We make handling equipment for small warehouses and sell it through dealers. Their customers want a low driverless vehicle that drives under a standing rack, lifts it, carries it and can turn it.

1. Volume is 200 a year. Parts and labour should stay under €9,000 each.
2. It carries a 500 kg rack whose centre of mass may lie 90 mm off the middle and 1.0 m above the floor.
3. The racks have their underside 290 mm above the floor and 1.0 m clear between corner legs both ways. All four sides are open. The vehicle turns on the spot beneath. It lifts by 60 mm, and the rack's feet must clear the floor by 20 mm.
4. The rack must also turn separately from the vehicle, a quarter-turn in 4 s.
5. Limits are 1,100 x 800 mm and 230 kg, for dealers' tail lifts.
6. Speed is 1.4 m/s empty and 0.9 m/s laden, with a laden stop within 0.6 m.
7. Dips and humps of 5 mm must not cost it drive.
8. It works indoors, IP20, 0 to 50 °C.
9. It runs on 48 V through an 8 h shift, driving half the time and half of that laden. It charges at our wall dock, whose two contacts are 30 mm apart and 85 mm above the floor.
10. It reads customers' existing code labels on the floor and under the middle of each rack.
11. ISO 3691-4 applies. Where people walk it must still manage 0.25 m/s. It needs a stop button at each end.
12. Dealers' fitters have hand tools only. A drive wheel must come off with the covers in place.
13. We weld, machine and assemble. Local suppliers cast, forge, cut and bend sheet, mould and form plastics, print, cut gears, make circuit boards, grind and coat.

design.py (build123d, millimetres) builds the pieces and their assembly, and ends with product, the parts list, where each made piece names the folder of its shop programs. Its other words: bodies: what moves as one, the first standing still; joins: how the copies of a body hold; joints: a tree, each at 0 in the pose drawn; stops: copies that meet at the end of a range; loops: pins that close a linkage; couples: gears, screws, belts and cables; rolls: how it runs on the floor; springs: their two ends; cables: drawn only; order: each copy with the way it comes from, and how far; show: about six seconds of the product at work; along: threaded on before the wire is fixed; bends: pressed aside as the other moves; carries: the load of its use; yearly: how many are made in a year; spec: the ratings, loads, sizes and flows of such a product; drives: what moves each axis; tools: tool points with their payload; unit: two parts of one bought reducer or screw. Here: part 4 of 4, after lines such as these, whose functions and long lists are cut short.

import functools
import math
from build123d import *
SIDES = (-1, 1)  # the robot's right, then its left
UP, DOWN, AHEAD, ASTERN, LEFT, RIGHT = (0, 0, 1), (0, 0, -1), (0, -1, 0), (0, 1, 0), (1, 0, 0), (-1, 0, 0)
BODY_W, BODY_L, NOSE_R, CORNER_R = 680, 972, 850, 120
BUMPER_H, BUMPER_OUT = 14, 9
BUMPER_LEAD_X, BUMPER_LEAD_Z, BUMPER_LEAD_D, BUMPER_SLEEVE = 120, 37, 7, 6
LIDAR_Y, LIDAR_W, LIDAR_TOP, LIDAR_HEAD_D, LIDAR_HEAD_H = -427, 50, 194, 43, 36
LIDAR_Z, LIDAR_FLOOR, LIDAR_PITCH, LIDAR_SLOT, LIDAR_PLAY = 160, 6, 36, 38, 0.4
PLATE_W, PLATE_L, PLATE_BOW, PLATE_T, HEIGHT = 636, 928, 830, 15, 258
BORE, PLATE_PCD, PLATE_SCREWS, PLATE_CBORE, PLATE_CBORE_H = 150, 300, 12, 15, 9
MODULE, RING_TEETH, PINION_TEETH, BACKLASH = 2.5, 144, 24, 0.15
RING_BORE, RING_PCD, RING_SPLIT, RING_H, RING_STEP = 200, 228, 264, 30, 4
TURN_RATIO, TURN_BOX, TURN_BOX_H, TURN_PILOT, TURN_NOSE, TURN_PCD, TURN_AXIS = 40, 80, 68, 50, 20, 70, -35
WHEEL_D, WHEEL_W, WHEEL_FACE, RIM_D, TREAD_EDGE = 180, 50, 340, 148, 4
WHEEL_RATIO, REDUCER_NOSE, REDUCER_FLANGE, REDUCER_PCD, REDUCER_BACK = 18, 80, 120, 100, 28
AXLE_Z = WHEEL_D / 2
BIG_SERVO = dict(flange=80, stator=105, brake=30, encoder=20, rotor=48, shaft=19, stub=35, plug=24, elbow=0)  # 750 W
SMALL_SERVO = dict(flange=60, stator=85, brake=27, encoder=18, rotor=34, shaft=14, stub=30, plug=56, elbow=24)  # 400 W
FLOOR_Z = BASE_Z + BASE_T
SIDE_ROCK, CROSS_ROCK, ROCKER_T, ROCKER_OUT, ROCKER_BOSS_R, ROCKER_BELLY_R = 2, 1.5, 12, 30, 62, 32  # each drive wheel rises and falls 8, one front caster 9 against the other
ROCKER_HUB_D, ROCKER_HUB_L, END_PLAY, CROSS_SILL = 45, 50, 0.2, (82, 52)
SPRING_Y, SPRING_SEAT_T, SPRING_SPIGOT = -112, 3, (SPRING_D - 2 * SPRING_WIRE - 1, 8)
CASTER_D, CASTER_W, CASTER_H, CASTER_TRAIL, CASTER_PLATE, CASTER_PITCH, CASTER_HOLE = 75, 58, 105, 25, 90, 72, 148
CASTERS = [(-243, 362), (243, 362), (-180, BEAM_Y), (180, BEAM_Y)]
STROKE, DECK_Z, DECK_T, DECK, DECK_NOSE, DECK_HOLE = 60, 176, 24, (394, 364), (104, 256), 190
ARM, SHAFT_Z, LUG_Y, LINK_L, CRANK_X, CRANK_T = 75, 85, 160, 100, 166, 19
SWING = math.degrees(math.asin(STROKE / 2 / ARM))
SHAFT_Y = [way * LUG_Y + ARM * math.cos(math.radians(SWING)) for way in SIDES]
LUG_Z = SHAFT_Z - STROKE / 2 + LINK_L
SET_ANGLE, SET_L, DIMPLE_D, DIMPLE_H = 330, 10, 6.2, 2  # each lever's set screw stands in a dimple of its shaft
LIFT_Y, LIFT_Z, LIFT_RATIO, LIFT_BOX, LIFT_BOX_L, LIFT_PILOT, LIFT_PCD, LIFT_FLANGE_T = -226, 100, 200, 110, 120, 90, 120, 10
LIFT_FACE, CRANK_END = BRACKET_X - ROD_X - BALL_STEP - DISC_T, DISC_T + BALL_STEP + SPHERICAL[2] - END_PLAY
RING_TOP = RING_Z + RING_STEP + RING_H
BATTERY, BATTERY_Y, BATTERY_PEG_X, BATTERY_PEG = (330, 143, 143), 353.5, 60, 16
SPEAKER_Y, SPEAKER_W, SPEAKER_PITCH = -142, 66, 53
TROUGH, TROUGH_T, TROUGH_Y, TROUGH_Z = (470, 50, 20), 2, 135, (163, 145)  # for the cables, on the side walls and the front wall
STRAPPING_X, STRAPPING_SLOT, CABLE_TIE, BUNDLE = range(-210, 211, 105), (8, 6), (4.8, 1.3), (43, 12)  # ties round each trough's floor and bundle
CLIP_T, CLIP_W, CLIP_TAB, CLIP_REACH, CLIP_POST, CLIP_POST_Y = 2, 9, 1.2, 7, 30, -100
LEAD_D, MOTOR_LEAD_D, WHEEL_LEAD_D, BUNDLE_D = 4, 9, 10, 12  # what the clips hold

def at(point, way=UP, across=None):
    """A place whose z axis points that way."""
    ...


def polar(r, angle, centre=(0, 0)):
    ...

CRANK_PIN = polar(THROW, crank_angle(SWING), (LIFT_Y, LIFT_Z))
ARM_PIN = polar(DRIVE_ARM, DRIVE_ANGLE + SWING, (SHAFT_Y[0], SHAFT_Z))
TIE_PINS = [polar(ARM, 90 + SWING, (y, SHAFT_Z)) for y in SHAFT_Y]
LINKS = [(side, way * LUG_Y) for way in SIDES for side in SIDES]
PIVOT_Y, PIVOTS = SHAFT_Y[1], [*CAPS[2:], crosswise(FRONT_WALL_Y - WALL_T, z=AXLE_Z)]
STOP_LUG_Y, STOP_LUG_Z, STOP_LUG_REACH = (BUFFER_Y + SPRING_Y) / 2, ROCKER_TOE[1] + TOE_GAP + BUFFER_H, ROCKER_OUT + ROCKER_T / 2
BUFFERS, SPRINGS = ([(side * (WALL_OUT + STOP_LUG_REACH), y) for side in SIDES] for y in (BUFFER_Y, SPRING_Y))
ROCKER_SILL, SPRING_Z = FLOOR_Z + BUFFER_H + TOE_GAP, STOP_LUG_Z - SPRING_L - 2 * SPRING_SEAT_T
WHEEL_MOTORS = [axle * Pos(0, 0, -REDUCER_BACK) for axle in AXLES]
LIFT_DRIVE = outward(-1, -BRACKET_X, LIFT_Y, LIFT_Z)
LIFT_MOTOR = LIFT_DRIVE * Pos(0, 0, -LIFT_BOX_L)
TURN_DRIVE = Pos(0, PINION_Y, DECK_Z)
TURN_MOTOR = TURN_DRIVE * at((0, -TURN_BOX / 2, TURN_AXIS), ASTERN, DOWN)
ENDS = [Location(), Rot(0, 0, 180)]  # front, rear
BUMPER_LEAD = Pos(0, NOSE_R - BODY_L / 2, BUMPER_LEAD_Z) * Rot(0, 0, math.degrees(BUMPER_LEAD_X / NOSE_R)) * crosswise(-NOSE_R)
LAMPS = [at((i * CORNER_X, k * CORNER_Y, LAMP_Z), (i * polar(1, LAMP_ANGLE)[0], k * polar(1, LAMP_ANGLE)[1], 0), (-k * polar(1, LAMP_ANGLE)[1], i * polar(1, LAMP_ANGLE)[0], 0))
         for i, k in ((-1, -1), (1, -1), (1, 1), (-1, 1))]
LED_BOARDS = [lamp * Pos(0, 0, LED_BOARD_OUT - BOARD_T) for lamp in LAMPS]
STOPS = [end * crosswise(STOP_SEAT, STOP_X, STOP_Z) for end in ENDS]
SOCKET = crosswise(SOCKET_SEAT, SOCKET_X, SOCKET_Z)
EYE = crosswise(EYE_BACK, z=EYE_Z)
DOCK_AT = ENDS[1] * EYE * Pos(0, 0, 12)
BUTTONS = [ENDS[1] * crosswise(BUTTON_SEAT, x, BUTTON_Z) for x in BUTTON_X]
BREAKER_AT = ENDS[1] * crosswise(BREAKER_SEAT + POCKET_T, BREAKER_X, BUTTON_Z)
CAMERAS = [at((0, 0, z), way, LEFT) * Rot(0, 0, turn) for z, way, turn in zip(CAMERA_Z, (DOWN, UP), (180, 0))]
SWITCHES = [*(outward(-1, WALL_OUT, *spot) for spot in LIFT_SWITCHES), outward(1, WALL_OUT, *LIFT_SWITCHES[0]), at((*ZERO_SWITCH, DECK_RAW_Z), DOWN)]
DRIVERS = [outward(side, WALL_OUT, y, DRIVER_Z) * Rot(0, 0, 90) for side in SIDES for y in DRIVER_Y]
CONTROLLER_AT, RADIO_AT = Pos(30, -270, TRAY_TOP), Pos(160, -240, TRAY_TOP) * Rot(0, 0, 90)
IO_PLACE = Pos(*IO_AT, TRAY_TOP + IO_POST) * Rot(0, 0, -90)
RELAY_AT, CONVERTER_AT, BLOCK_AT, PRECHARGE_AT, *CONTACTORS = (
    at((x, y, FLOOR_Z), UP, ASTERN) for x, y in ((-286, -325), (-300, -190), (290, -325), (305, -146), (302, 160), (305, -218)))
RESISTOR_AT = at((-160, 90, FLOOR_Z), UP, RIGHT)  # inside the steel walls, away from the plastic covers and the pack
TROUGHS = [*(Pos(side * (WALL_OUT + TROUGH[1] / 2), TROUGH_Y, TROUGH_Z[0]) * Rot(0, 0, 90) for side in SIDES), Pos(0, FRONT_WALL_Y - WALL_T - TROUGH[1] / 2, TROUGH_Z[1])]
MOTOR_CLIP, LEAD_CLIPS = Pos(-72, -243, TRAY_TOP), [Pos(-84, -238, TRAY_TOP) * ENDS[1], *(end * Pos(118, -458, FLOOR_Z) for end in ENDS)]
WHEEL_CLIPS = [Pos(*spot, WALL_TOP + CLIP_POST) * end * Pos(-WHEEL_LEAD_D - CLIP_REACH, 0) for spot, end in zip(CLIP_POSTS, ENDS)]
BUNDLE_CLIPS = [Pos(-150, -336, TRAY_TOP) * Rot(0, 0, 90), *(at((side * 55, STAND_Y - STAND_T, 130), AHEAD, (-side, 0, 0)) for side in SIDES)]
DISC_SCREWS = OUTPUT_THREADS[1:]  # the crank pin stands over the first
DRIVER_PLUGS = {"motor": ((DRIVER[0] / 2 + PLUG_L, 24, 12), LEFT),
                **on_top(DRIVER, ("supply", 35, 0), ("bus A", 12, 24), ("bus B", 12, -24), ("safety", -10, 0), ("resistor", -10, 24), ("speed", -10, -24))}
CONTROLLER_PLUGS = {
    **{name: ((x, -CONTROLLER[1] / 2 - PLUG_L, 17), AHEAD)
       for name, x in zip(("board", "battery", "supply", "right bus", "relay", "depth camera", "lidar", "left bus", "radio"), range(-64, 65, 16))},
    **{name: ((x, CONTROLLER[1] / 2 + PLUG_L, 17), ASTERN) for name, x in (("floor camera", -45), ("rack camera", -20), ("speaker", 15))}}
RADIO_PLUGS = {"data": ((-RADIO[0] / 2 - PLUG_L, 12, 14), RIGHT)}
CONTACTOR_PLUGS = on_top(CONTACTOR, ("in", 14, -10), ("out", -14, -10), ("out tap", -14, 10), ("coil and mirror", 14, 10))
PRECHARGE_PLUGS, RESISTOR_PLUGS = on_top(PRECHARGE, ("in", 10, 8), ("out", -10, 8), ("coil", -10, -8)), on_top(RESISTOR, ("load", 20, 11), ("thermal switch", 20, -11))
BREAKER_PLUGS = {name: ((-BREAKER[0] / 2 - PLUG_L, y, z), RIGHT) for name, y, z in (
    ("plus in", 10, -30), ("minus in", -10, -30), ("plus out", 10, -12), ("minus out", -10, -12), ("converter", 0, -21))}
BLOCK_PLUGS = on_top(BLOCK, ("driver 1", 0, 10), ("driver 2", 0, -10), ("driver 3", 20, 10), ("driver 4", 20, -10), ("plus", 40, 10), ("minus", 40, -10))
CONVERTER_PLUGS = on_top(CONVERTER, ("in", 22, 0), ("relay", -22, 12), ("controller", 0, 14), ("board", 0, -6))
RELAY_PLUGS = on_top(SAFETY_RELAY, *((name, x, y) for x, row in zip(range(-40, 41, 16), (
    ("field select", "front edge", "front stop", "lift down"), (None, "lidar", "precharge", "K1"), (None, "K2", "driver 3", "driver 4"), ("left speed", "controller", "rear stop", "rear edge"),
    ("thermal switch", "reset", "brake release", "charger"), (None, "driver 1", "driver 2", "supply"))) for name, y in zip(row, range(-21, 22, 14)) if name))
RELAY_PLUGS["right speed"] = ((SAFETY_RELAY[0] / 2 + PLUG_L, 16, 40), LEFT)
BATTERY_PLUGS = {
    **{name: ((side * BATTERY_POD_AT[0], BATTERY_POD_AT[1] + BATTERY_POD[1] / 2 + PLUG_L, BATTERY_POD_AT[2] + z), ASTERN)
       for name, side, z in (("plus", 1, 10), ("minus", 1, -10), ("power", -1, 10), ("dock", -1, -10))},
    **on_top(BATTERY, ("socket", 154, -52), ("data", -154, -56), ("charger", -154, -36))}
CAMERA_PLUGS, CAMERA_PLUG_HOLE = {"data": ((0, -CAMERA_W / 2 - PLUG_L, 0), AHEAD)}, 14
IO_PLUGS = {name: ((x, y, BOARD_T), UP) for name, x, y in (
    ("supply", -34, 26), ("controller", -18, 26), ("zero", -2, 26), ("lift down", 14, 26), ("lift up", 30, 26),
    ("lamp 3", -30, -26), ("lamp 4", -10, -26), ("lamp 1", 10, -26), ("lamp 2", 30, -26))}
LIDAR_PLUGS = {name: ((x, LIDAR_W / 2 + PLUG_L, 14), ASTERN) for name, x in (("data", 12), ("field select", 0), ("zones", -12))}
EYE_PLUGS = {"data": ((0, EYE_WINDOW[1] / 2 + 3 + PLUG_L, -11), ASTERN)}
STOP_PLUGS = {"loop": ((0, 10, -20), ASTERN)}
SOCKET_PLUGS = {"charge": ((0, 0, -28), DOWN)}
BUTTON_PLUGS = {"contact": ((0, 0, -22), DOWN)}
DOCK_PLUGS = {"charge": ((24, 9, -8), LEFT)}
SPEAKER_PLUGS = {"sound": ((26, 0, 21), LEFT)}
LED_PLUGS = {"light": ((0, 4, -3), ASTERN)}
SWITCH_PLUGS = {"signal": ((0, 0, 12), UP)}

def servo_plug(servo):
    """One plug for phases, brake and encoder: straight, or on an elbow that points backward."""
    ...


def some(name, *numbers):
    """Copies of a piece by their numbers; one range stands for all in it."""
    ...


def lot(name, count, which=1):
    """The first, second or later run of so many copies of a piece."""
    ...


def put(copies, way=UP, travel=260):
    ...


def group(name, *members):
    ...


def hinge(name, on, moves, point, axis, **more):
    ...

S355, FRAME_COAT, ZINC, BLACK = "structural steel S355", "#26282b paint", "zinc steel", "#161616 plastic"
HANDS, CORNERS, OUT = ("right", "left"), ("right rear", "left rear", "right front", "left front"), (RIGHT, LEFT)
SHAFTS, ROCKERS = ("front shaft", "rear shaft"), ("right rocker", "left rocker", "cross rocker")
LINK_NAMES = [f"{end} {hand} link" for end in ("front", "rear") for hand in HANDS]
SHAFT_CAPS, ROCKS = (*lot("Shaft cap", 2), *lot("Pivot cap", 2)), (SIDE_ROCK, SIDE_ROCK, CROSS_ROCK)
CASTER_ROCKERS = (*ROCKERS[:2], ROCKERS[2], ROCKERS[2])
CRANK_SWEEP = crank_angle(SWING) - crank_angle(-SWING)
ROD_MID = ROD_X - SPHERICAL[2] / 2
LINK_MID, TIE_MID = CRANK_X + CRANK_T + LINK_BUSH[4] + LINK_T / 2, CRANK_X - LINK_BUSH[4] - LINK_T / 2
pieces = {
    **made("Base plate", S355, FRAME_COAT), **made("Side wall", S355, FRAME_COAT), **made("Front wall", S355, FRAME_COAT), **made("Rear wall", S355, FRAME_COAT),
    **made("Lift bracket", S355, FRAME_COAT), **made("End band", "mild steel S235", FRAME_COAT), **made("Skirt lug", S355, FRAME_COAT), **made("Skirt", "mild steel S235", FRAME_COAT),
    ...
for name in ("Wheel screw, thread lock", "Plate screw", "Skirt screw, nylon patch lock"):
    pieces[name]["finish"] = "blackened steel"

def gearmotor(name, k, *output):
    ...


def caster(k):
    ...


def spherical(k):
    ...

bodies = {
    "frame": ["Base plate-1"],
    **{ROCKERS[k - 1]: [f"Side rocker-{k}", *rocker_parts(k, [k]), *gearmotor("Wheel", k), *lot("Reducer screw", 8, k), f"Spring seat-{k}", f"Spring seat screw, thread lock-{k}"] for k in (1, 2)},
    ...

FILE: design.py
joins = [
    # MIG fillet welds, stitched on bands and troughs
    *([copy, "Base plate-1", "weld"] for copy in (*lot("Side wall", 2), "Front wall-1", "Rear wall-1", "Lift bracket-1", *lot("End band", 2), *lot("Skirt lug", 8))),
    *([wall, side, "weld"] for wall in ("Front wall-1", "Rear wall-1") for side in lot("Side wall", 2)), ["Lift bracket-1", "Front wall-1", "weld"],
    *([f"Cable trough-{k}", wall, "weld"] for k, wall in enumerate((*lot("Side wall", 2), "Front wall-1"), 1)),
    *([f"Stop lug-{k}", f"Side wall-{k}", "weld"] for k in (1, 2)), *([copy, "Front wall-1", "weld"] for copy in lot("Roll lug", 2)),
    *([f"Rocker hub-{k}", plate, "weld"] for k, plate in enumerate((*lot("Side rocker", 2), "Cross rocker-1"), 1)),
    *([f"Caster pad-{k}", plate, "weld"] for k, plate in enumerate((*lot("Side rocker", 2), "Cross rocker-1", "Cross rocker-1"), 1)),
    # The wrapped bushes come about 0.05 over their H7 seats and are drawn as pressed in
    *([copy, f"Rocker hub-{k}", "press"] for k in (1, 2, 3) for copy in lot("Rocker bush", 2, k)),
    *([f"Link bush-{k + n}", f"Lift link-{k}", "press"] for k in range(1, 5) for n in (0, 4)),
    *([f"Link bush-{k + n}", f"Tie-{k}", "press"] for k in (1, 2) for n in (8, 10)),
    *([f"Spherical bearing ring-{k}", seat, "press"] for k, seat in enumerate(("Connecting rod-1", "Connecting rod-1", *SHAFT_CAPS), 1)),
    *([f"Link pin-{k + n}", f"Bell crank-{k}", "press"] for k in range(1, 5) for n in (0, 4)),
    *([f"Lug pin-{k}", f"Deck lug-{k}", "press"] for k in range(1, 5)), ["Rod pin-1", "Drive arm-1", "press"],
    *([copy, f"Cable trough-{k}", "tie"] for k in (1, 2, 3) for copy in lot("Cable tie", len(STRAPPING_X), k)),
    *([f"Dowel-{k}", "Deck-1" if k < 3 else "Plate hub-1", "press"] for k in range(1, 5)),
    *([f"Tread-{k}", f"Wheel-{k}", "overmould"] for k in (1, 2)),
    *([f"Bumper edge-{k}", f"End band-{k}", "glue"] for k in (1, 2)),
    *([f"Battery pad-{k}", f"Battery strap-{k}", "glue"] for k in (1, 2)),
    *([f"{hand} lens-{k}", cover_copy, "glue"] for k, cover_copy in enumerate(("Front cover-1", "Rear cover-1"), 1) for hand in ("Right", "Left")),
]

joints = [
    *(hinge(name, "frame", name, (pivot * Pos(0, 0, ROCKER_OUT + ROCKER_HUB_L / 2)).position, axis, range=[-rock, rock], holds_by="load")
      for name, pivot, axis, rock in zip(ROCKERS, PIVOTS, (LEFT, LEFT, ASTERN), ROCKS)),
    *(hinge(f"{hand} wheel", f"{hand} rocker", f"{hand} wheel", (side * (WHEEL_FACE - WHEEL_W / 2), 0, AXLE_Z), LEFT) for hand, side in zip(HANDS, SIDES)),
    *(hinge(f"{hand} rotor", f"{hand} rocker", f"{hand} rotor", motor.position, LEFT) for hand, motor in zip(HANDS, WHEEL_MOTORS)),
    *(hinge(f"{corner} swivel", rocker, f"{corner} fork", (*spot, CASTER_H - 15), UP) for corner, rocker, spot in zip(CORNERS, CASTER_ROCKERS, CASTERS)),
    *(hinge(f"{corner} caster", f"{corner} fork", f"{corner} caster", (x, y + CASTER_TRAIL, CASTER_D / 2), LEFT) for corner, (x, y) in zip(CORNERS, CASTERS)),
    # The lift switches end the crank's range; just beyond them its dead centres end the deck's travel, so the lift needs no stops
    hinge("lift crank", "frame", "crank", LIFT_DRIVE.position, RIGHT, range=[0, CRANK_SWEEP]),
    hinge("lift rotor", "frame", "lift rotor", LIFT_MOTOR.position, RIGHT),
    hinge("rod", "crank", "rod", (ROD_MID, *CRANK_PIN), LEFT),
    *(hinge(name, "frame", name, (0, y, SHAFT_Z), RIGHT) for name, y in zip(SHAFTS, SHAFT_Y)),
    *(hinge(f"{hand} tie", "front shaft", f"{hand} tie", (side * TIE_MID, *TIE_PINS[0]), LEFT) for hand, side in zip(HANDS, SIDES)),
    *(hinge(name, SHAFTS[y > 0], name, (side * LINK_MID, y, LUG_Z - LINK_L), LEFT) for name, (side, y) in zip(LINK_NAMES, LINKS)),
    {"name": "lift", "type": "slide", "on": "frame", "moves": "deck", "at": [0, 0, DECK_Z], "axis": UP, "range": [0, STROKE]},
    hinge("turntable", "deck", "table", (0, 0, RING_TOP - RING_H / 2), UP),
    hinge("pinion", "deck", "pinion", TURN_DRIVE.position, UP),
    hinge("turn rotor", "deck", "turn rotor", TURN_MOTOR.position, ASTERN),
]

loops = [
    {"between": ["rod", "front shaft"], "at": [ROD_MID, *ARM_PIN], "axis": LEFT},
    *({"between": [f"{hand} tie", "rear shaft"], "at": [side * TIE_MID, *TIE_PINS[1]], "axis": LEFT} for hand, side in zip(HANDS, SIDES)),
    *({"between": [name, "deck"], "at": [side * LINK_MID, y, LUG_Z], "axis": LEFT} for name, (side, y) in zip(LINK_NAMES, LINKS)),
]


def rocker_group(k, plate, casters, *more):
    way = (RIGHT, LEFT, AHEAD)[k - 1]
    return group(ROCKERS[k - 1], put(plate), put(f"Rocker hub-{k}", way, 70), put(some("Caster pad", *casters), DOWN, 90),
                 put(f"Rocker bush-{2 * k - 1}", [-v for v in way], 40), put(f"Rocker bush-{2 * k}", way, 40), *more)


def lamp_steps(k):
    inward = [-v for v in LAMPS[k - 1].z_axis.direction]
    return [put(f"{('Right', 'Left')[(k - 1) % 2]} lens-{(k + 1) // 2}", inward, 50), put(f"LED board-{k}", inward, 40), put(lot("LED screw", 2, k), inward, 30)]


order = [
    put("Base plate-1"), put(lot("Side wall", 2)), put(["Front wall-1", "Rear wall-1"]), put("Lift bracket-1"),
    *(put(f"Stop lug-{k}", way, 20) for k, way in enumerate(OUT, 1)), put(lot("Roll lug", 2), AHEAD, 20), put([*lot("Skirt lug", 8), *lot("Cable trough", 3)]),
    put("End band-1", AHEAD, 170), put("End band-2", ASTERN, 170),
    put(lot("Rocker buffer", 2), UP, 20), put(some("Rocker buffer", range(3, 7)), DOWN, 20),
    put("Pivot pin-1", AHEAD, 60), put(lot("Pivot screw", 4, 3), AHEAD, 70),
    put(["Speaker-1", "Brake resistor-1"]), put([*lot("Speaker screw, thread lock", 4), *some("Case screw, thread lock", 25, 26)]),
    group("cameras", put("Camera stand-1"), put(lot("Code camera", 2), ASTERN, 80), put(lot("Camera screw", 4), AHEAD, 20)), put("@cameras"), put(lot("Stand screw, thread lock", 2)),
    # The linkage is pinned together on the press, with its links and lugs
    group("rod", put("Connecting rod-1"), *(put(spherical(k), LEFT, 30) for k in (1, 2))),
    *(group(name, put(f"Lift link-{k}"), put(some("Link bush", k, k + 4), OUT[k % 2], 20), put(f"Deck lug-{k}", OUT[k % 2], 20),
            put(f"Lug pin-{k}", OUT[1 - k % 2], 40), put(f"Pin circlip-{k + 8}", OUT[k % 2], 10)) for k, name in enumerate(LINK_NAMES, 1)),
    *(group(f"{hand} tie", put(f"Tie-{k}"), put(some("Link bush", k + 8, k + 10), OUT[k - 1], 20)) for k, hand in enumerate(HANDS, 1)),
    *(group(f"{hand} cranks", put(f"@{hand} tie"), put(some("Bell crank", k, k + 2), OUT[k - 1], 30),
            put(some("Link pin", k + 4, k + 6), OUT[k % 2], 40), put(some("Pin circlip", k + 4, k + 6), OUT[k - 1], 10), put([f"@front {hand} link", f"@rear {hand} link"], OUT[k - 1], 40),
            put(some("Link pin", k, k + 2), OUT[k - 1], 40), put(some("Pin circlip", k, k + 2), OUT[k % 2], 10)) for k, hand in enumerate(HANDS, 1)),
    group("drive arm", put("Drive arm-1"), put("@rod", RIGHT, 30), put("Rod pin-1", RIGHT, 50), put("Rod pin circlip-1", LEFT, 10)),
    group("front shaft", put("Rock shaft-1"), put("@drive arm", RIGHT, 110)),
    group("linkage", put("@right cranks"), put(["@front shaft", "Rock shaft-2"], LEFT, 80), put("@left cranks", LEFT, 80), put(lot("Set screw, thread lock", 5), (0, *polar(1, SET_ANGLE + SWING)), 20)),
    put("@linkage"),
    *(group(f"cap {k}", put(copy), put(spherical(k + 2), OUT[k % 2], 30)) for k, copy in enumerate(SHAFT_CAPS, 1)),
    *(step for k, way in enumerate(OUT, 1) for step in (put([f"@cap {k}", f"@cap {k + 2}"], way, 95), put([*lot("Cap screw", 4, k), *lot("Pivot screw", 4, k)], way, 60))),
    group("lift drive", put(gearmotor("Lift", 1, "rotor", "output")), put("Lift crank-1", RIGHT, 20), put(lot("Crank screw, thread lock", len(DISC_SCREWS)), RIGHT, 40)),
    # A straight driver reaches the reducer's screws through the right wall, and carries the lower two in
    {"put": ["@lift drive"], "path": [[LIFT_FACE + CRANK_END + 1, 0, 0], [0, 0, 200]]},
    {"put": lot("Lift reducer screw", 2), "path": [[-21, 0, 0], [0, 0, 80]]}, put(lot("Lift reducer screw", 2, 2), RIGHT, 145),
    put("End washer-4", RIGHT, 100), put("End screw, thread lock-4", RIGHT, 100),
    put(lot("Lift limit switch", 2), RIGHT, 50), put("Lift limit switch-3", LEFT, 50),
    *(step for k in (1, 2) for step in (group(f"guide {k}", put(f"Guide housing-{k}"), put(f"Guide bush-{k}", UP, 80), put(f"Circlip-{k}", UP, 20)), put(f"@guide {k}"))),
    put(lot("Guide screw", 8), DOWN, 30),
    *(step for k, way in enumerate(OUT, 1) for step in (
        rocker_group(k, f"Side rocker-{k}", [k], put(gearmotor("Wheel", k, "rotor", "flange"), OUT[k % 2], 90), put(lot("Reducer screw", 8, k), way, 40),
                     put(f"Spring seat-{k}", UP, 40), put(f"Spring seat screw, thread lock-{k}", DOWN, 30), put(f"Traction spring-{k}", UP, 40), put(f"Spring seat-{k + 2}", UP, 20)),
        # The rocker slides on with its toe down, which leaves 6 mm of the spring to be squeezed under the lug
        put(f"@{ROCKERS[k - 1]}", way, 290), put(f"End washer-{k}", way, 20), put(f"End screw, thread lock-{k}", way, 30), put(f"Spring seat screw, thread lock-{k + 2}", UP, 60),
        # The tread is cured onto the wheel in its mould, not slid on
        group(f"wheel {k}", put(f"Wheel-{k}"), put(f"Tread-{k}", way, 60)), put(f"@wheel {k}", way, 60), put(lot("Wheel screw, thread lock", 6, k), way, 40))),
    rocker_group(3, "Cross rocker-1", [3, 4]), {"put": ["@cross rocker"], "path": [[0, -55, 0], [0, 0, 200]]}, put("End washer-3", AHEAD, 20), put("End screw, thread lock-3", AHEAD, 30),
    *(put(caster(k), DOWN, 120) for k in range(1, 5)), put(lot("Caster screw, thread lock", 16), DOWN, 120),
    group("deck", put("Deck-1"), put(lot("Dowel", 2), UP, 20), put(lot("Guide post", 2), DOWN, 30), put(lot("Post screw, thread lock", 8), UP, 40),
          put(gearmotor("Turn", 1, "rotor", "output"), DOWN, 60), put(lot("Turn reducer screw", 4), UP, 40), put("Zero switch-1", DOWN, 30),
          put("Pinion key-1", ASTERN, 20), put("Pinion-1", UP, 40), put("Pinion washer-1", UP, 20), put("Pinion screw, thread lock-1", UP, 30)),
    # The post screws are tightened only now, with the posts in their bushes
    put("@deck"), put(lot("Lug screw", 8), UP, 40),
    put(["Slewing inner ring-1", "Slewing gear ring-1"], UP, 60), put(lot("Ring screw", 8), UP, 50), put("Pinion guard-1", UP, 60), put(lot("Guard screw, nylon patch lock", 2), UP, 60),
    put("Safety relay-1"), *(step for k, way in enumerate(OUT, 1) for step in (put(lot("Servo driver", 2, k)), put(lot("Case screw, thread lock", 4, k), way, 50))),
    put([*lot("Contactor", 2), "Precharge relay-1", "Fuse block-1", "Converter-1"]), put(some("Case screw, thread lock", range(13, 25))),
    put("Tray-1"), put([*lot("Tray screw, thread lock", 3), *lot("Board standoff", 4), "Controller-1", "Radio-1"]), put("IO board-1"), put([*lot("Board screw", 4), *lot("Case screw, thread lock", 4, 3)]),
    put("Battery-1"), *(group(f"strap {k}", put(f"Battery strap-{k}"), put(f"Battery pad-{k}", DOWN, 20)) for k in (1, 2)), put(["@strap 1", "@strap 2"]), put(lot("Strap screw, thread lock", 4)),
    *(group(f"{end} panel", put(f"{end.title()} panel-1"), put([f"Emergency stop body-{k}", f"Emergency stop button-{k}"], way, 50), put(f"Emergency stop nut-{k}", back, 40),
            put(unit, back, 30), put(lot("Tapping screw", 2, k), back, 30), put(fitting, way, 50), put(nuts, back, 40), *more)
      for k, end, way, back, unit, fitting, nuts, *more in (
          (1, "front", AHEAD, ASTERN, ["Depth camera-1", *lot("Depth camera lens", 2)], ["Charge socket-1", "Charge socket cap-1"], ["Charge socket nut-1"]),
          (2, "rear", ASTERN, AHEAD, ["Dock block-1", *lot("Dock contact", 2)], [*lot("Push button", 2), "Brake release switch-1"], [*lot("Push button nut", 2), "Brake release nut-1"],
           put("Breaker-1", AHEAD, 30), put(lot("Breaker screw, nylon patch lock", 2), ASTERN, 30)))),
    put(["@front panel", "@rear panel"]), put(lot("Panel screw, nylon patch lock", 4), UP, 15),
    group("lidar", put("Lidar stand-1"), put("Lidar base-1"), put(["Lidar body-1", "Lidar window-1"]), put(lot("Lidar screw", 4), DOWN, 20),
          put(some("Bundle clip", 2, 3), AHEAD, 20), put(some("Clip screw, thread lock", 4, 5), AHEAD, 20)),
    put("@lidar"), put(lot("Lidar stand screw, thread lock", 2), DOWN, 20),
    put("Bumper edge-1", AHEAD, 180), put("Bumper edge-2", ASTERN, 180),
    # The cables are laid and plugged in here
    put(lot("Clip standoff", 2)), put(["Motor cable clip-1", "Bundle clip-1", *lot("Cable clip", 3), *lot("Wheel cable clip", 2)]), put(some("Clip screw, thread lock", 1, 2, 3, range(6, 10))),
    {"put": lot("Cable tie", len(TROUGHS) * len(STRAPPING_X)), "in_place": "tied"},
    *(step for k, way in enumerate(OUT, 1) for step in (put(f"Wheel arch-{k}", way, 60), put(lot("Skirt", 2, k), way, 30), put(lot("Skirt screw, nylon patch lock", 4, k), way, 30))),
    put(lot("Cover standoff", 8), UP, 70),
    group("front cover", put("Front cover-1"), *lamp_steps(1), *lamp_steps(2)), group("rear cover", put("Rear cover-1"), *lamp_steps(3), *lamp_steps(4)),
    put(["@front cover", "@rear cover"]), put(lot("Cover washer", 8), UP, 20), put(lot("Cover screw, nylon patch lock", 8), UP, 20),
    group("hub", put("Plate hub-1"), put(lot("Dowel", 2, 2), UP, 20)), put("@hub", UP, 40), put("Load plate-1", UP, 40), put(lot("Plate screw", PLATE_SCREWS), UP, 60),
]


def plug(place, sockets, name, body="frame"):
    """Where a cable leaves a unit: the body, the point and the direction."""
    point, way = sockets[name]
    socket = place * at(point, way)
    return body, socket.position, socket.z_axis.direction


def cable(d, finish, start, end, *corners, free=None):
    """A cable between two plugs, bent round its corners; a number is a corner so far straight out from the nearer plug.
    At the corner numbered free it hangs loose from one body to the other."""
    line = [start[1], *(Vector(c) if isinstance(c, tuple) else (end if k else start)[1] + (end if k else start)[2] * c for k, c in enumerate(corners)), end[1]]
    through = [(*start,)]
    for k, (before, corner, after) in enumerate(zip(line, line[1:], line[2:])):
        if k != free:
            body = end[0] if free is not None and k > free else start[0]
            into, out = (corner - before).normalized(), (after - corner).normalized()
            half, radius = math.radians(into.get_angle(out)) / 2, CABLE_BEND * d
            middle = corner + (out - into).normalized() * radius * (1 / math.cos(half) - 1)
            through += [(body, corner - into * radius * math.tan(half), into), *[(body, middle, (into + out).normalized())] * (half > 0.4), (body, corner + out * radius * math.tan(half), out)]
    through.append((end[0], end[1], -end[2]))
    return {"d": d, "finish": finish, "through": [[body, [round(v, 2) for v in point], [round(v, 3) for v in way]] for body, point, way in through]}


def lane(place, across, up, *along):
    """Corners of a cable that lies straight in a trough or clip, so far from its middle."""
    return [tuple((place * Pos(x, across, up)).position) for x in along]


def clipped(clip, d):
    """The lanes through a clip's eye."""
    return functools.partial(lane, clip * Pos(0, 0, d / 2 + CLIP_T) * Rot(0, 0, 90))


CABLE_BEND = 3.6  # diameters
RED, MINUS, POWER, SERVO, SIGNAL, DATA, SAFETY = "#c0281e plastic", BLACK, "black rubber", "#e87410 plastic", "#77797c plastic", "#2c8a4a plastic", "#e8c414 plastic"
battery, breaker, fuses, converter, relay, controller, io, precharge, resistor = (functools.partial(plug, place, sockets) for place, sockets in (
    (Pos(0, BATTERY_Y, FLOOR_Z), BATTERY_PLUGS), (BREAKER_AT, BREAKER_PLUGS), (BLOCK_AT, BLOCK_PLUGS), (CONVERTER_AT, CONVERTER_PLUGS), (RELAY_AT, RELAY_PLUGS),
    (CONTROLLER_AT, CONTROLLER_PLUGS), (IO_PLACE, IO_PLUGS), (PRECHARGE_AT, PRECHARGE_PLUGS), (RESISTOR_AT, RESISTOR_PLUGS)))
k1, k2 = (functools.partial(plug, place, CONTACTOR_PLUGS) for place in CONTACTORS)
turn_driver, right_driver, lift_driver, left_driver = (functools.partial(plug, place, DRIVER_PLUGS) for place in DRIVERS)
right_motor, left_motor = (plug(motor, servo_plug(BIG_SERVO), "hybrid", rocker) for motor, rocker in zip(WHEEL_MOTORS, ROCKERS))
lift_motor, turn_motor = plug(LIFT_MOTOR, servo_plug(SMALL_SERVO), "hybrid"), plug(TURN_MOTOR, servo_plug(SMALL_SERVO), "hybrid", "deck")
lift_down, lift_up, lowered, zero = (plug(place, SWITCH_PLUGS, "signal", body) for place, body in zip(SWITCHES, ("frame", "frame", "frame", "deck")))
front_stop, rear_stop = (plug(place, STOP_PLUGS, "loop") for place in STOPS)
front_edge, rear_edge = (plug(end * BUMPER_LEAD, {"loop": ((0, 0, -BUMPER_SLEEVE), DOWN)}, "loop") for end in ENDS)
power_button, reset_button, release_switch = (plug(place, BUTTON_PLUGS, "contact") for place in BUTTONS)
floor_camera, rack_camera = (plug(place, CAMERA_PLUGS, "data") for place in CAMERAS)
lamps = [plug(place, LED_PLUGS, "light") for place in LED_BOARDS]
lidar, eye, radio = functools.partial(plug, Pos(0, LIDAR_Y, LIDAR_Z), LIDAR_PLUGS), plug(EYE, EYE_PLUGS, "data"), plug(RADIO_AT, RADIO_PLUGS, "data")
socket, dock, speaker = plug(SOCKET, SOCKET_PLUGS, "charge"), plug(DOCK_AT, DOCK_PLUGS, "charge"), plug(Pos(0, SPEAKER_Y, FLOOR_Z), SPEAKER_PLUGS, "sound")
right_trough, left_trough, front_trough = (functools.partial(lane, place * Pos(0, 0, TROUGH_T)) for place in TROUGHS)
tray_clip, right_stand_clip, left_stand_clip = (clipped(clip, BUNDLE_D) for clip in BUNDLE_CLIPS)
zero_clip, front_edge_clip, rear_edge_clip = (clipped(clip, LEAD_D) for clip in LEAD_CLIPS)
turn_clip, right_wheel_clip, left_wheel_clip = clipped(MOTOR_CLIP, MOTOR_LEAD_D), *(clipped(clip, WHEEL_LEAD_D) for clip in WHEEL_CLIPS)

# Rails; all 48 V cores are rated for 125 C, and bear their fuses bundled at 50 C
#   48 V pack, 70 A and 150 A for 10 s: battery, breaker (the main switch), contactors K1 and K2 in series, fuse block; single cores of 16 mm2 on 63 A
#     it travels (41 A, 113 A with both wheels at peak) or lifts and turns (23 A, 46 A at peak), and turns on the spot under a still rack with 51 A
#   48 V drives: fuse block to each driver; 2 x 4 mm2 on 30 A for the wheels (19 A each, 55 A for 3 s), 2 x 2.5 mm2 on 20 A for lift and turntable (10 A each)
#     K1 closes first, the precharge relay fills the drivers through 22 ohm across K2 (2.6 A), and K2 closes 0.5 s later
#     what a full pack refuses in braking, the right wheel driver's chopper burns in the brake resistor, from 59 V on (27 A)
#   48 V control, 6 A: breaker to converter, ahead of the contactors; 2 x 1 mm2
#   24 V, 8 A: converter to safety relay (3 A with coils, brakes and the drivers' logic), controller (1.6 A with lidar, cameras and radio) and IO board (0.5 A); 2 x 1 mm2
#   58 V charge, 15 A by the socket or 30 A by the dock, into the pack's protection board, which keeps their contacts dead until a charger answers; the power button wakes it
# Safety relay; nothing in this chain passes through the controller, which only reads its state
#   inputs: two stop buttons, two bumper edges, the lidar's field outputs, both wheels' safety encoders, the left lift switch (deck down), the brake resistor's thermal switch,
#     the pack's charger contact, brake release, reset, and the mirror contacts of K1 and K2
#   each driver's safety lead: its logic supply, two channels of safe torque off, and the supply of its motor's spring brake
#   a stop button, an edge, overspeed or a hot brake resistor takes away torque, brake supply, K1 and K2 at once, and asks for a reset
#   it picks the lidar's protective field from speed, direction and deck; each stop is for 705 kg, with 0.15 s of delay, a floor friction of 0.4 and the load 100 mm off
#     up to 1.57 m/s, only with the deck down: field 1.5 m, stop 1.28 m (0.92 m centred, at 0.5)
#     up to 1.0 m/s, the limit with the deck up: field 0.8 m, as wide as the rack, its legs blanked; stop 0.57 m
#     up to 0.3 m/s, under racks and at stations: field 0.2 m, as wide as the body; stop 0.08 m
#     wheels opposed, up to 0.17 m/s, which turns it on the spot: field R600 about the turntable's axis, inside the legs of a 1 m rack at 707
#     astern, as in docking: no field, so it trips above 0.03 m/s; the run-on is 5 mm, inside the edge's 9
#   a protective field brakes it and leaves K1 and K2 closed: it goes on when the field is clear, or backs away; in the warning field before it the motors slow it
#   lidar and depth camera are not safety rated: where people walk the relay is set to 0.3 m/s, and the faster sets are for closed aisles
#   a welded contactor bars the reset; a live charger holds torque off; the brake release holds torque off and feeds the two wheel brakes alone, so that it can be pushed
# Loads
#   each motor, with its brake and encoder: its own driver, one hybrid cable; the drivers hang on two of the controller's CAN lines, ended in the last, the pack (charge, heat, charging off) on a third
#   lidar, code cameras and radio: the controller's powered Ethernet; depth camera: its USB; speaker: its audio output
#   lift and zero switches: inputs of the IO board; lamps: its four outputs; the IO board: the controller's RS485
cables = [
    # Pack to fuse block
    cable(8, RED, battery("plus"), breaker("plus in"), 28, 35),
    cable(8, MINUS, battery("minus"), breaker("minus in"), 28, 36),
    cable(8, RED, breaker("plus out"), k1("in"), 6, *left_trough(-17, 4, 270, 90), (267, 174, 206), 66),
    cable(8, RED, k1("out"), k2("in"), 68, (266, 74, 194), *left_trough(-17, 4, -87, -262), 44),
    cable(8, RED, k2("out"), fuses("plus"), 45, 33),
    cable(8, MINUS, breaker("minus out"), fuses("minus"), 39, *left_trough(0, 4, 263, -251), (285, -169, 164), 22),
    cable(4, RED, k1("out tap"), precharge("in"), 40, (275, 100, 193), *left_trough(-11, 2, -55, -260), 5),
    cable(4, RED, precharge("out"), k2("out tap"), 22, 29),
    # Drivers and motors
    cable(7, POWER, fuses("driver 1"), turn_driver("supply"), 18, *front_trough(17.5, 3.5, 270, -244), (-298, -306, 154), 31),
    cable(8, POWER, fuses("driver 2"), right_driver("supply"), 76, *front_trough(10, 4, 237, -235), (-262, -306, 163), 42),
    cable(7, POWER, fuses("driver 3"), lift_driver("supply"), 16, 36),
    cable(8, POWER, fuses("driver 4"), left_driver("supply"), 16, (303, -259, 135), 28),
    cable(5, POWER, resistor("load"), right_driver("resistor"), 79, (-292, 104, 149), (-290, 92, 191), (-269, 58, 191), *right_trough(18.5, 2.5, -96, -260), 29),
    cable(WHEEL_LEAD_D, SERVO, right_motor, right_driver("motor"), 75, *right_wheel_clip(0, 0, 45), 41, free=0),
    cable(WHEEL_LEAD_D, SERVO, left_motor, left_driver("motor"), 75, *left_wheel_clip(0, 0, -45), 41, free=0),
    cable(MOTOR_LEAD_D, SERVO, lift_motor, lift_driver("motor"), 96, (208, -209, 210), 34),
    cable(MOTOR_LEAD_D, SERVO, turn_motor, turn_driver("motor"), 12, (-44, -10, 112), (-44, -100, 158), (-72, -156, 158), (-72, -190, 158), *turn_clip(0, 0, 21, -41), (-136, -284, 207), 36, free=1),
    cable(5, DATA, controller("right bus"), turn_driver("bus B"), 24, (-109, -342, 199), *tray_clip(2.4, 2.4, -9, 34), (-285, -308, 148), 21),
    cable(5, DATA, turn_driver("bus A"), right_driver("bus A"), 20, 20),
    cable(5, DATA, controller("left bus"), lift_driver("bus A"), 21, (96, -337, 179), *front_trough(2, 7.5, 124, 226), (247, -314, 185), (281, -308, 147), 27),
    cable(5, DATA, lift_driver("bus B"), left_driver("bus B"), 20, 20),
    # Control supply and charging
    cable(5, POWER, breaker("converter"), converter("in"), 4, (172, 426, 141), *left_trough(6.5, 2.5, 257, -249), (258, -152, 170), *front_trough(13.5, 9.5, 264, -219), (-256, -299, 157),
          (-275, -266, 150), 16),
    cable(5, POWER, converter("relay"), relay("supply"), 24, 26),
    cable(5, POWER, converter("controller"), controller("supply"), 16, (-256, -261, 177), *tray_clip(-2.4, 2.4, 14, -9), (-69, -337, 206), 20),
    cable(5, POWER, converter("board"), io("supply"), 16, (-245, -232, 213), 20),
    cable(7, POWER, battery("socket"), socket, 38, (233, 239, 186), *left_trough(17, 3.5, 8, -245), (248, -148, 171), (248, -312, 170), *front_trough(-16, 8, 230, 202), (76, -339, 171),
          *left_stand_clip(-2, 0, -41, 21), 22),
    cable(8, POWER, battery("dock"), dock, 26, 8),
    cable(4, SIGNAL, battery("power"), power_button, 24, 17),
    cable(4, DATA, battery("data"), controller("battery"), 19, (-229, 243, 187), *right_trough(-19, 2, 7, -231), (-224, -222, 200), *tray_clip(-2.4, -2.4, 41, -54), 16),
    # Safety chain: inputs
    cable(5, SAFETY, lidar("zones"), relay("lidar"), 44, *front_trough(2, 7.5, -40, -268), 8),
    cable(5, SAFETY, front_stop, relay("front stop"), 20, (-30, -453, 116), (-27, -418, 100), *right_stand_clip(2.5, 0, -23, 51), (-185, -349, 181), *front_trough(-13, 7.5, -188, -258), 10),
    cable(5, SAFETY, rear_stop, relay("rear stop"), 20, (14, 428, 116), (-167, 432, 117), *right_trough(5.5, 2.5, 261, -253), (-282, -225, 152), 16),
    cable(4, SAFETY, front_edge, relay("front edge"), 6, *front_edge_clip(0, 0, 18), *left_stand_clip(3.5, 0, 22, -42), (-25, -341, 169), *front_trough(-18, 6, -97, -258), 8),
    cable(4, SAFETY, rear_edge, relay("rear edge"), 6, *rear_edge_clip(0, 0, 26), (-193, 428, 134), (-253, 384, 182), *right_trough(1, 2, 219, -223), (-257, -100, 183), (-288, -233, 147), 12),
    cable(4, SAFETY, reset_button, relay("reset"), 16, (-154, 433, 155), *right_trough(-3, 2, 253, -219), (-258, -139, 178), 10),
    cable(4, SAFETY, release_switch, relay("brake release"), 20, (-159, 431, 160), (-236, 386, 169), *right_trough(-7, 2, 227, -218), (-255, -203, 172), 15),
    cable(4, SAFETY, battery("charger"), relay("charger"), 18, (-229, 236, 193), *right_trough(-11, 2, 8, -256), (-280, -137, 154), 12),
    cable(4, SAFETY, right_driver("speed"), relay("right speed"), 19, (-298, -226, 91), 12),
    cable(4, SAFETY, left_driver("speed"), relay("left speed"), 36, (281, -202, 150), (265, -290, 165), *front_trough(19.3, 9, 232, -211), (-266, -294, 187), 42),
    cable(4, SAFETY, lowered, relay("lift down"), 47, (279, 160, 198), (246, 133, 192), *left_trough(9, 6.5, -31, -223), (238, -125, 196), (255, -289, 194), *front_trough(8, 10, 215, -218),
          (-250, -321, 185), 60),
    cable(4, SAFETY, resistor("thermal switch"), relay("thermal switch"), 80, (-283, 120, 149), (-288, 116, 196), (-262, 86, 193), *right_trough(12, 6, -84, -225), (-282, -129, 176),
          (-268, -258, 165), 22),
    # Safety chain: outputs
    cable(4, SAFETY, relay("field select"), lidar("field select"), 82, *front_trough(-3, 7, -222, -49), (-7, -340, 183), 25),
    cable(5, SAFETY, relay("K1"), k1("coil and mirror"), 10, *front_trough(-11.5, 2.5, -254, 232), (254, -335, 167), (255, -99, 177), *left_trough(-6.5, 2.5, -222, -94), (259, 71, 187),
          (278, 108, 191), 8),
    cable(5, SAFETY, relay("K2"), k2("coil and mirror"), 7, *front_trough(-6.5, 2.5, -260, 277), (278, -268, 118), 19),
    cable(4, SAFETY, relay("precharge"), precharge("coil"), 13, *front_trough(-16, 2, -254, 260), (285, -202, 91), 15),
    cable(5, SAFETY, relay("driver 1"), turn_driver("safety"), 15, (-313, -293, 120), 53),
    cable(5, SAFETY, relay("driver 2"), right_driver("safety"), 25, (-296, -237, 107), 33),
    cable(5, SAFETY, relay("driver 3"), lift_driver("safety"), 36, (-241, -326, 162), *front_trough(-1.5, 2.5, -221, 269), (286, -268, 133), 21),
    cable(5, SAFETY, relay("driver 4"), left_driver("safety"), 10, *front_trough(3.5, 2.5, -259, 226), (243, -313, 167), (286, -253, 134), 25),
    cable(5, DATA, relay("controller"), controller("relay"), 57, (-195, -341, 188), *tray_clip(2.4, -2.4, 9, -129), 20),
    # Sensors and sound
    cable(5, DATA, lidar("data"), controller("lidar"), 27, 12),
    cable(5, DATA, eye, controller("depth camera"), 20, (-8, -406, 126), (-24, -406, 104), *right_stand_clip(-2.5, 0, -25, 51), (28, -342, 182), 20),
    cable(5, DATA, floor_camera, controller("floor camera"), 21, (-1, -59, 128), (-12, -202, 167), 19),
    cable(5, DATA, rack_camera, controller("rack camera"), 83, (-5, -203, 167), 20),
    cable(5, DATA, radio, controller("radio"), 46, 27),
    cable(4, DATA, io("controller"), controller("board"), 20, (-89, -329, 202), 18),
    cable(4, SIGNAL, speaker, controller("speaker"), 16, (44, -205, 186), 13),
    cable(4, SIGNAL, lift_down, io("lift down"), 43, (-276, 149, 199), *right_trough(14, 2, 3, -259), (-232, -186, 195), (-149, -248, 209), 16),
    cable(4, SIGNAL, lift_up, io("lift up"), 9, (-280, 217, 163), (-276, 165, 194), *right_trough(10, 2, 23, -223), (-249, -161, 200), 22),
    cable(LEAD_D, SIGNAL, zero, io("zero"), 16, (-60, 70, 148), (-60, -15, 118), (-60, -110, 163), (-83, -152, 163), (-83, -200, 163), *zero_clip(0, 0, -20, 22), (-99, -260, 208), 17, free=2),
    # Lamps: the front ones have a fold of slack, the rear ones lie loose over their troughs' last ties, so that a cover lifts before they are unplugged
    cable(4, SIGNAL, lamps[0], io("lamp 1"), 16, (-316, -310, 172), (-316, -170, 172), (-316, -170, 210), (-316, -199, 210), 16),
    cable(4, SIGNAL, lamps[1], io("lamp 2"), 16, (316, -310, 172), (316, -170, 172), (316, -170, 210), (316, -202, 210), *front_trough(-3, 7, 243, -18), (-66, -315, 182), 21),
    cable(4, SIGNAL, lamps[2], io("lamp 3"), 29, (241, 387, 175), *left_trough(11, 2, 180, -219), (236, -103, 176), (230, -119, 179), (230, -310, 179), *front_trough(-8, 7, 230, -10),
          (-99, -303, 210), 17),
    cable(4, SIGNAL, lamps[3], io("lamp 4"), 11, (-250, 387, 175), *right_trough(-15, 2, 100, -219), (-226, -185, 207), 17),
]

product = {
    "name": "Warehouse AGV, under-ride mobile robot with lift and turntable",
    "yearly": 200,
    "pieces": pieces,
    "bodies": bodies,
    "joins": joins,
    "joints": joints,
    "loops": loops,
    "stops": [*({"joint": ROCKERS[k - 1], "at": way * SIDE_ROCK, "between": [f"Side rocker-{k}", f"Rocker buffer-{n}"]} for k in (1, 2) for way, n in zip(SIDES, (k + 4, k))),
              *({"joint": "cross rocker", "at": way * CROSS_ROCK, "between": [f"Caster pad-{k}", f"Rocker buffer-{k}"]} for way, k in zip(SIDES, (4, 3)))],
    # The springs put 2680 N of the laden 6900 on the drive wheels; empty, each caster keeps 120 N or more
    "springs": [{"copy": f"Traction spring-{k}", "from": [rocker, [*spot, SPRING_Z + SPRING_SEAT_T]], "to": ["frame", [*spot, STOP_LUG_Z - SPRING_SEAT_T]]}
                for k, (rocker, spot) in enumerate(zip(ROCKERS, SPRINGS), 1)],
    # The cross rocker swings only by squeezing a buffer, 1.1 kN/mm, so a load 280 mm aside leans the frame by 0.7 degrees and both drive wheels stay down
    "bends": [[f"Rocker buffer-{k}", f"Caster pad-{k}"] for k in (3, 4)],

    "couples": [
        *({"follows": f"{hand} rotor", "drive": f"{hand} wheel", "ratio": WHEEL_RATIO, "between": [f"Wheel rotor-{k}", f"Wheel flange-{k}"], "unit": True} for k, hand in enumerate(HANDS, 1)),
        {"follows": "lift rotor", "drive": "lift crank", "ratio": LIFT_RATIO, "between": ["Lift rotor-1", "Lift output-1"], "unit": True},
        {"follows": "pinion", "drive": "turntable", "ratio": -RING_TEETH / PINION_TEETH, "between": ["Pinion-1", "Slewing gear ring-1"]},
        {"follows": "turn rotor", "drive": "pinion", "ratio": TURN_RATIO, "between": ["Turn rotor-1", "Turn output-1"], "unit": True},
    ],
    "drives": [
        *({"joint": f"{hand} wheel", "by": [f"Wheel motor-{k}", f"Wheel rotor-{k}"], "rated": 38, "peak": 110, "speed": 1000, "brake": True} for k, hand in enumerate(HANDS, 1)),
        {"joint": "lift crank", "by": ["Lift motor-1", "Lift rotor-1"], "rated": 215, "peak": 420, "speed": 90, "brake": True},
        {"joint": "turntable", "by": ["Turn motor-1", "Turn rotor-1"], "rated": 220, "peak": 500, "speed": 75, "brake": True},
    ],
    "tools": [{"on": "Load plate-1", "at": [0, 0, HEIGHT], "payload_kg": 500}],
    "carries": [{"on": ["Load plate-1"], "newtons": 4900}],
    "rolls": {"along": AHEAD, "wheels": [*([f"{hand} wheel", f"Tread-{k}"] for k, hand in enumerate(HANDS, 1)),
                                         *([f"{corner} caster", f"Caster wheels-{k}"] for k, corner in enumerate(CORNERS, 1))]},
    "cables": cables,
    "order": order,
    "show": [{"move": {"roll": 400}, "seconds": 1.5}, {"move": {"lift crank": CRANK_SWEEP}, "seconds": 1.5}, {"light": True, "seconds": 0.3},
             {"move": {"turntable": 180}, "seconds": 2}, {"move": {"roll": 800}, "seconds": 1.2}, {"move": {"lift crank": 0}, "seconds": 1.2}],
    "spec": {"grams": 190000, "size": [BODY_L + 2 * BUMPER_OUT, 696, HEIGHT], "volts": 48, "run_hours": 8, "ip": 20, "celsius": [0, 50]},
}
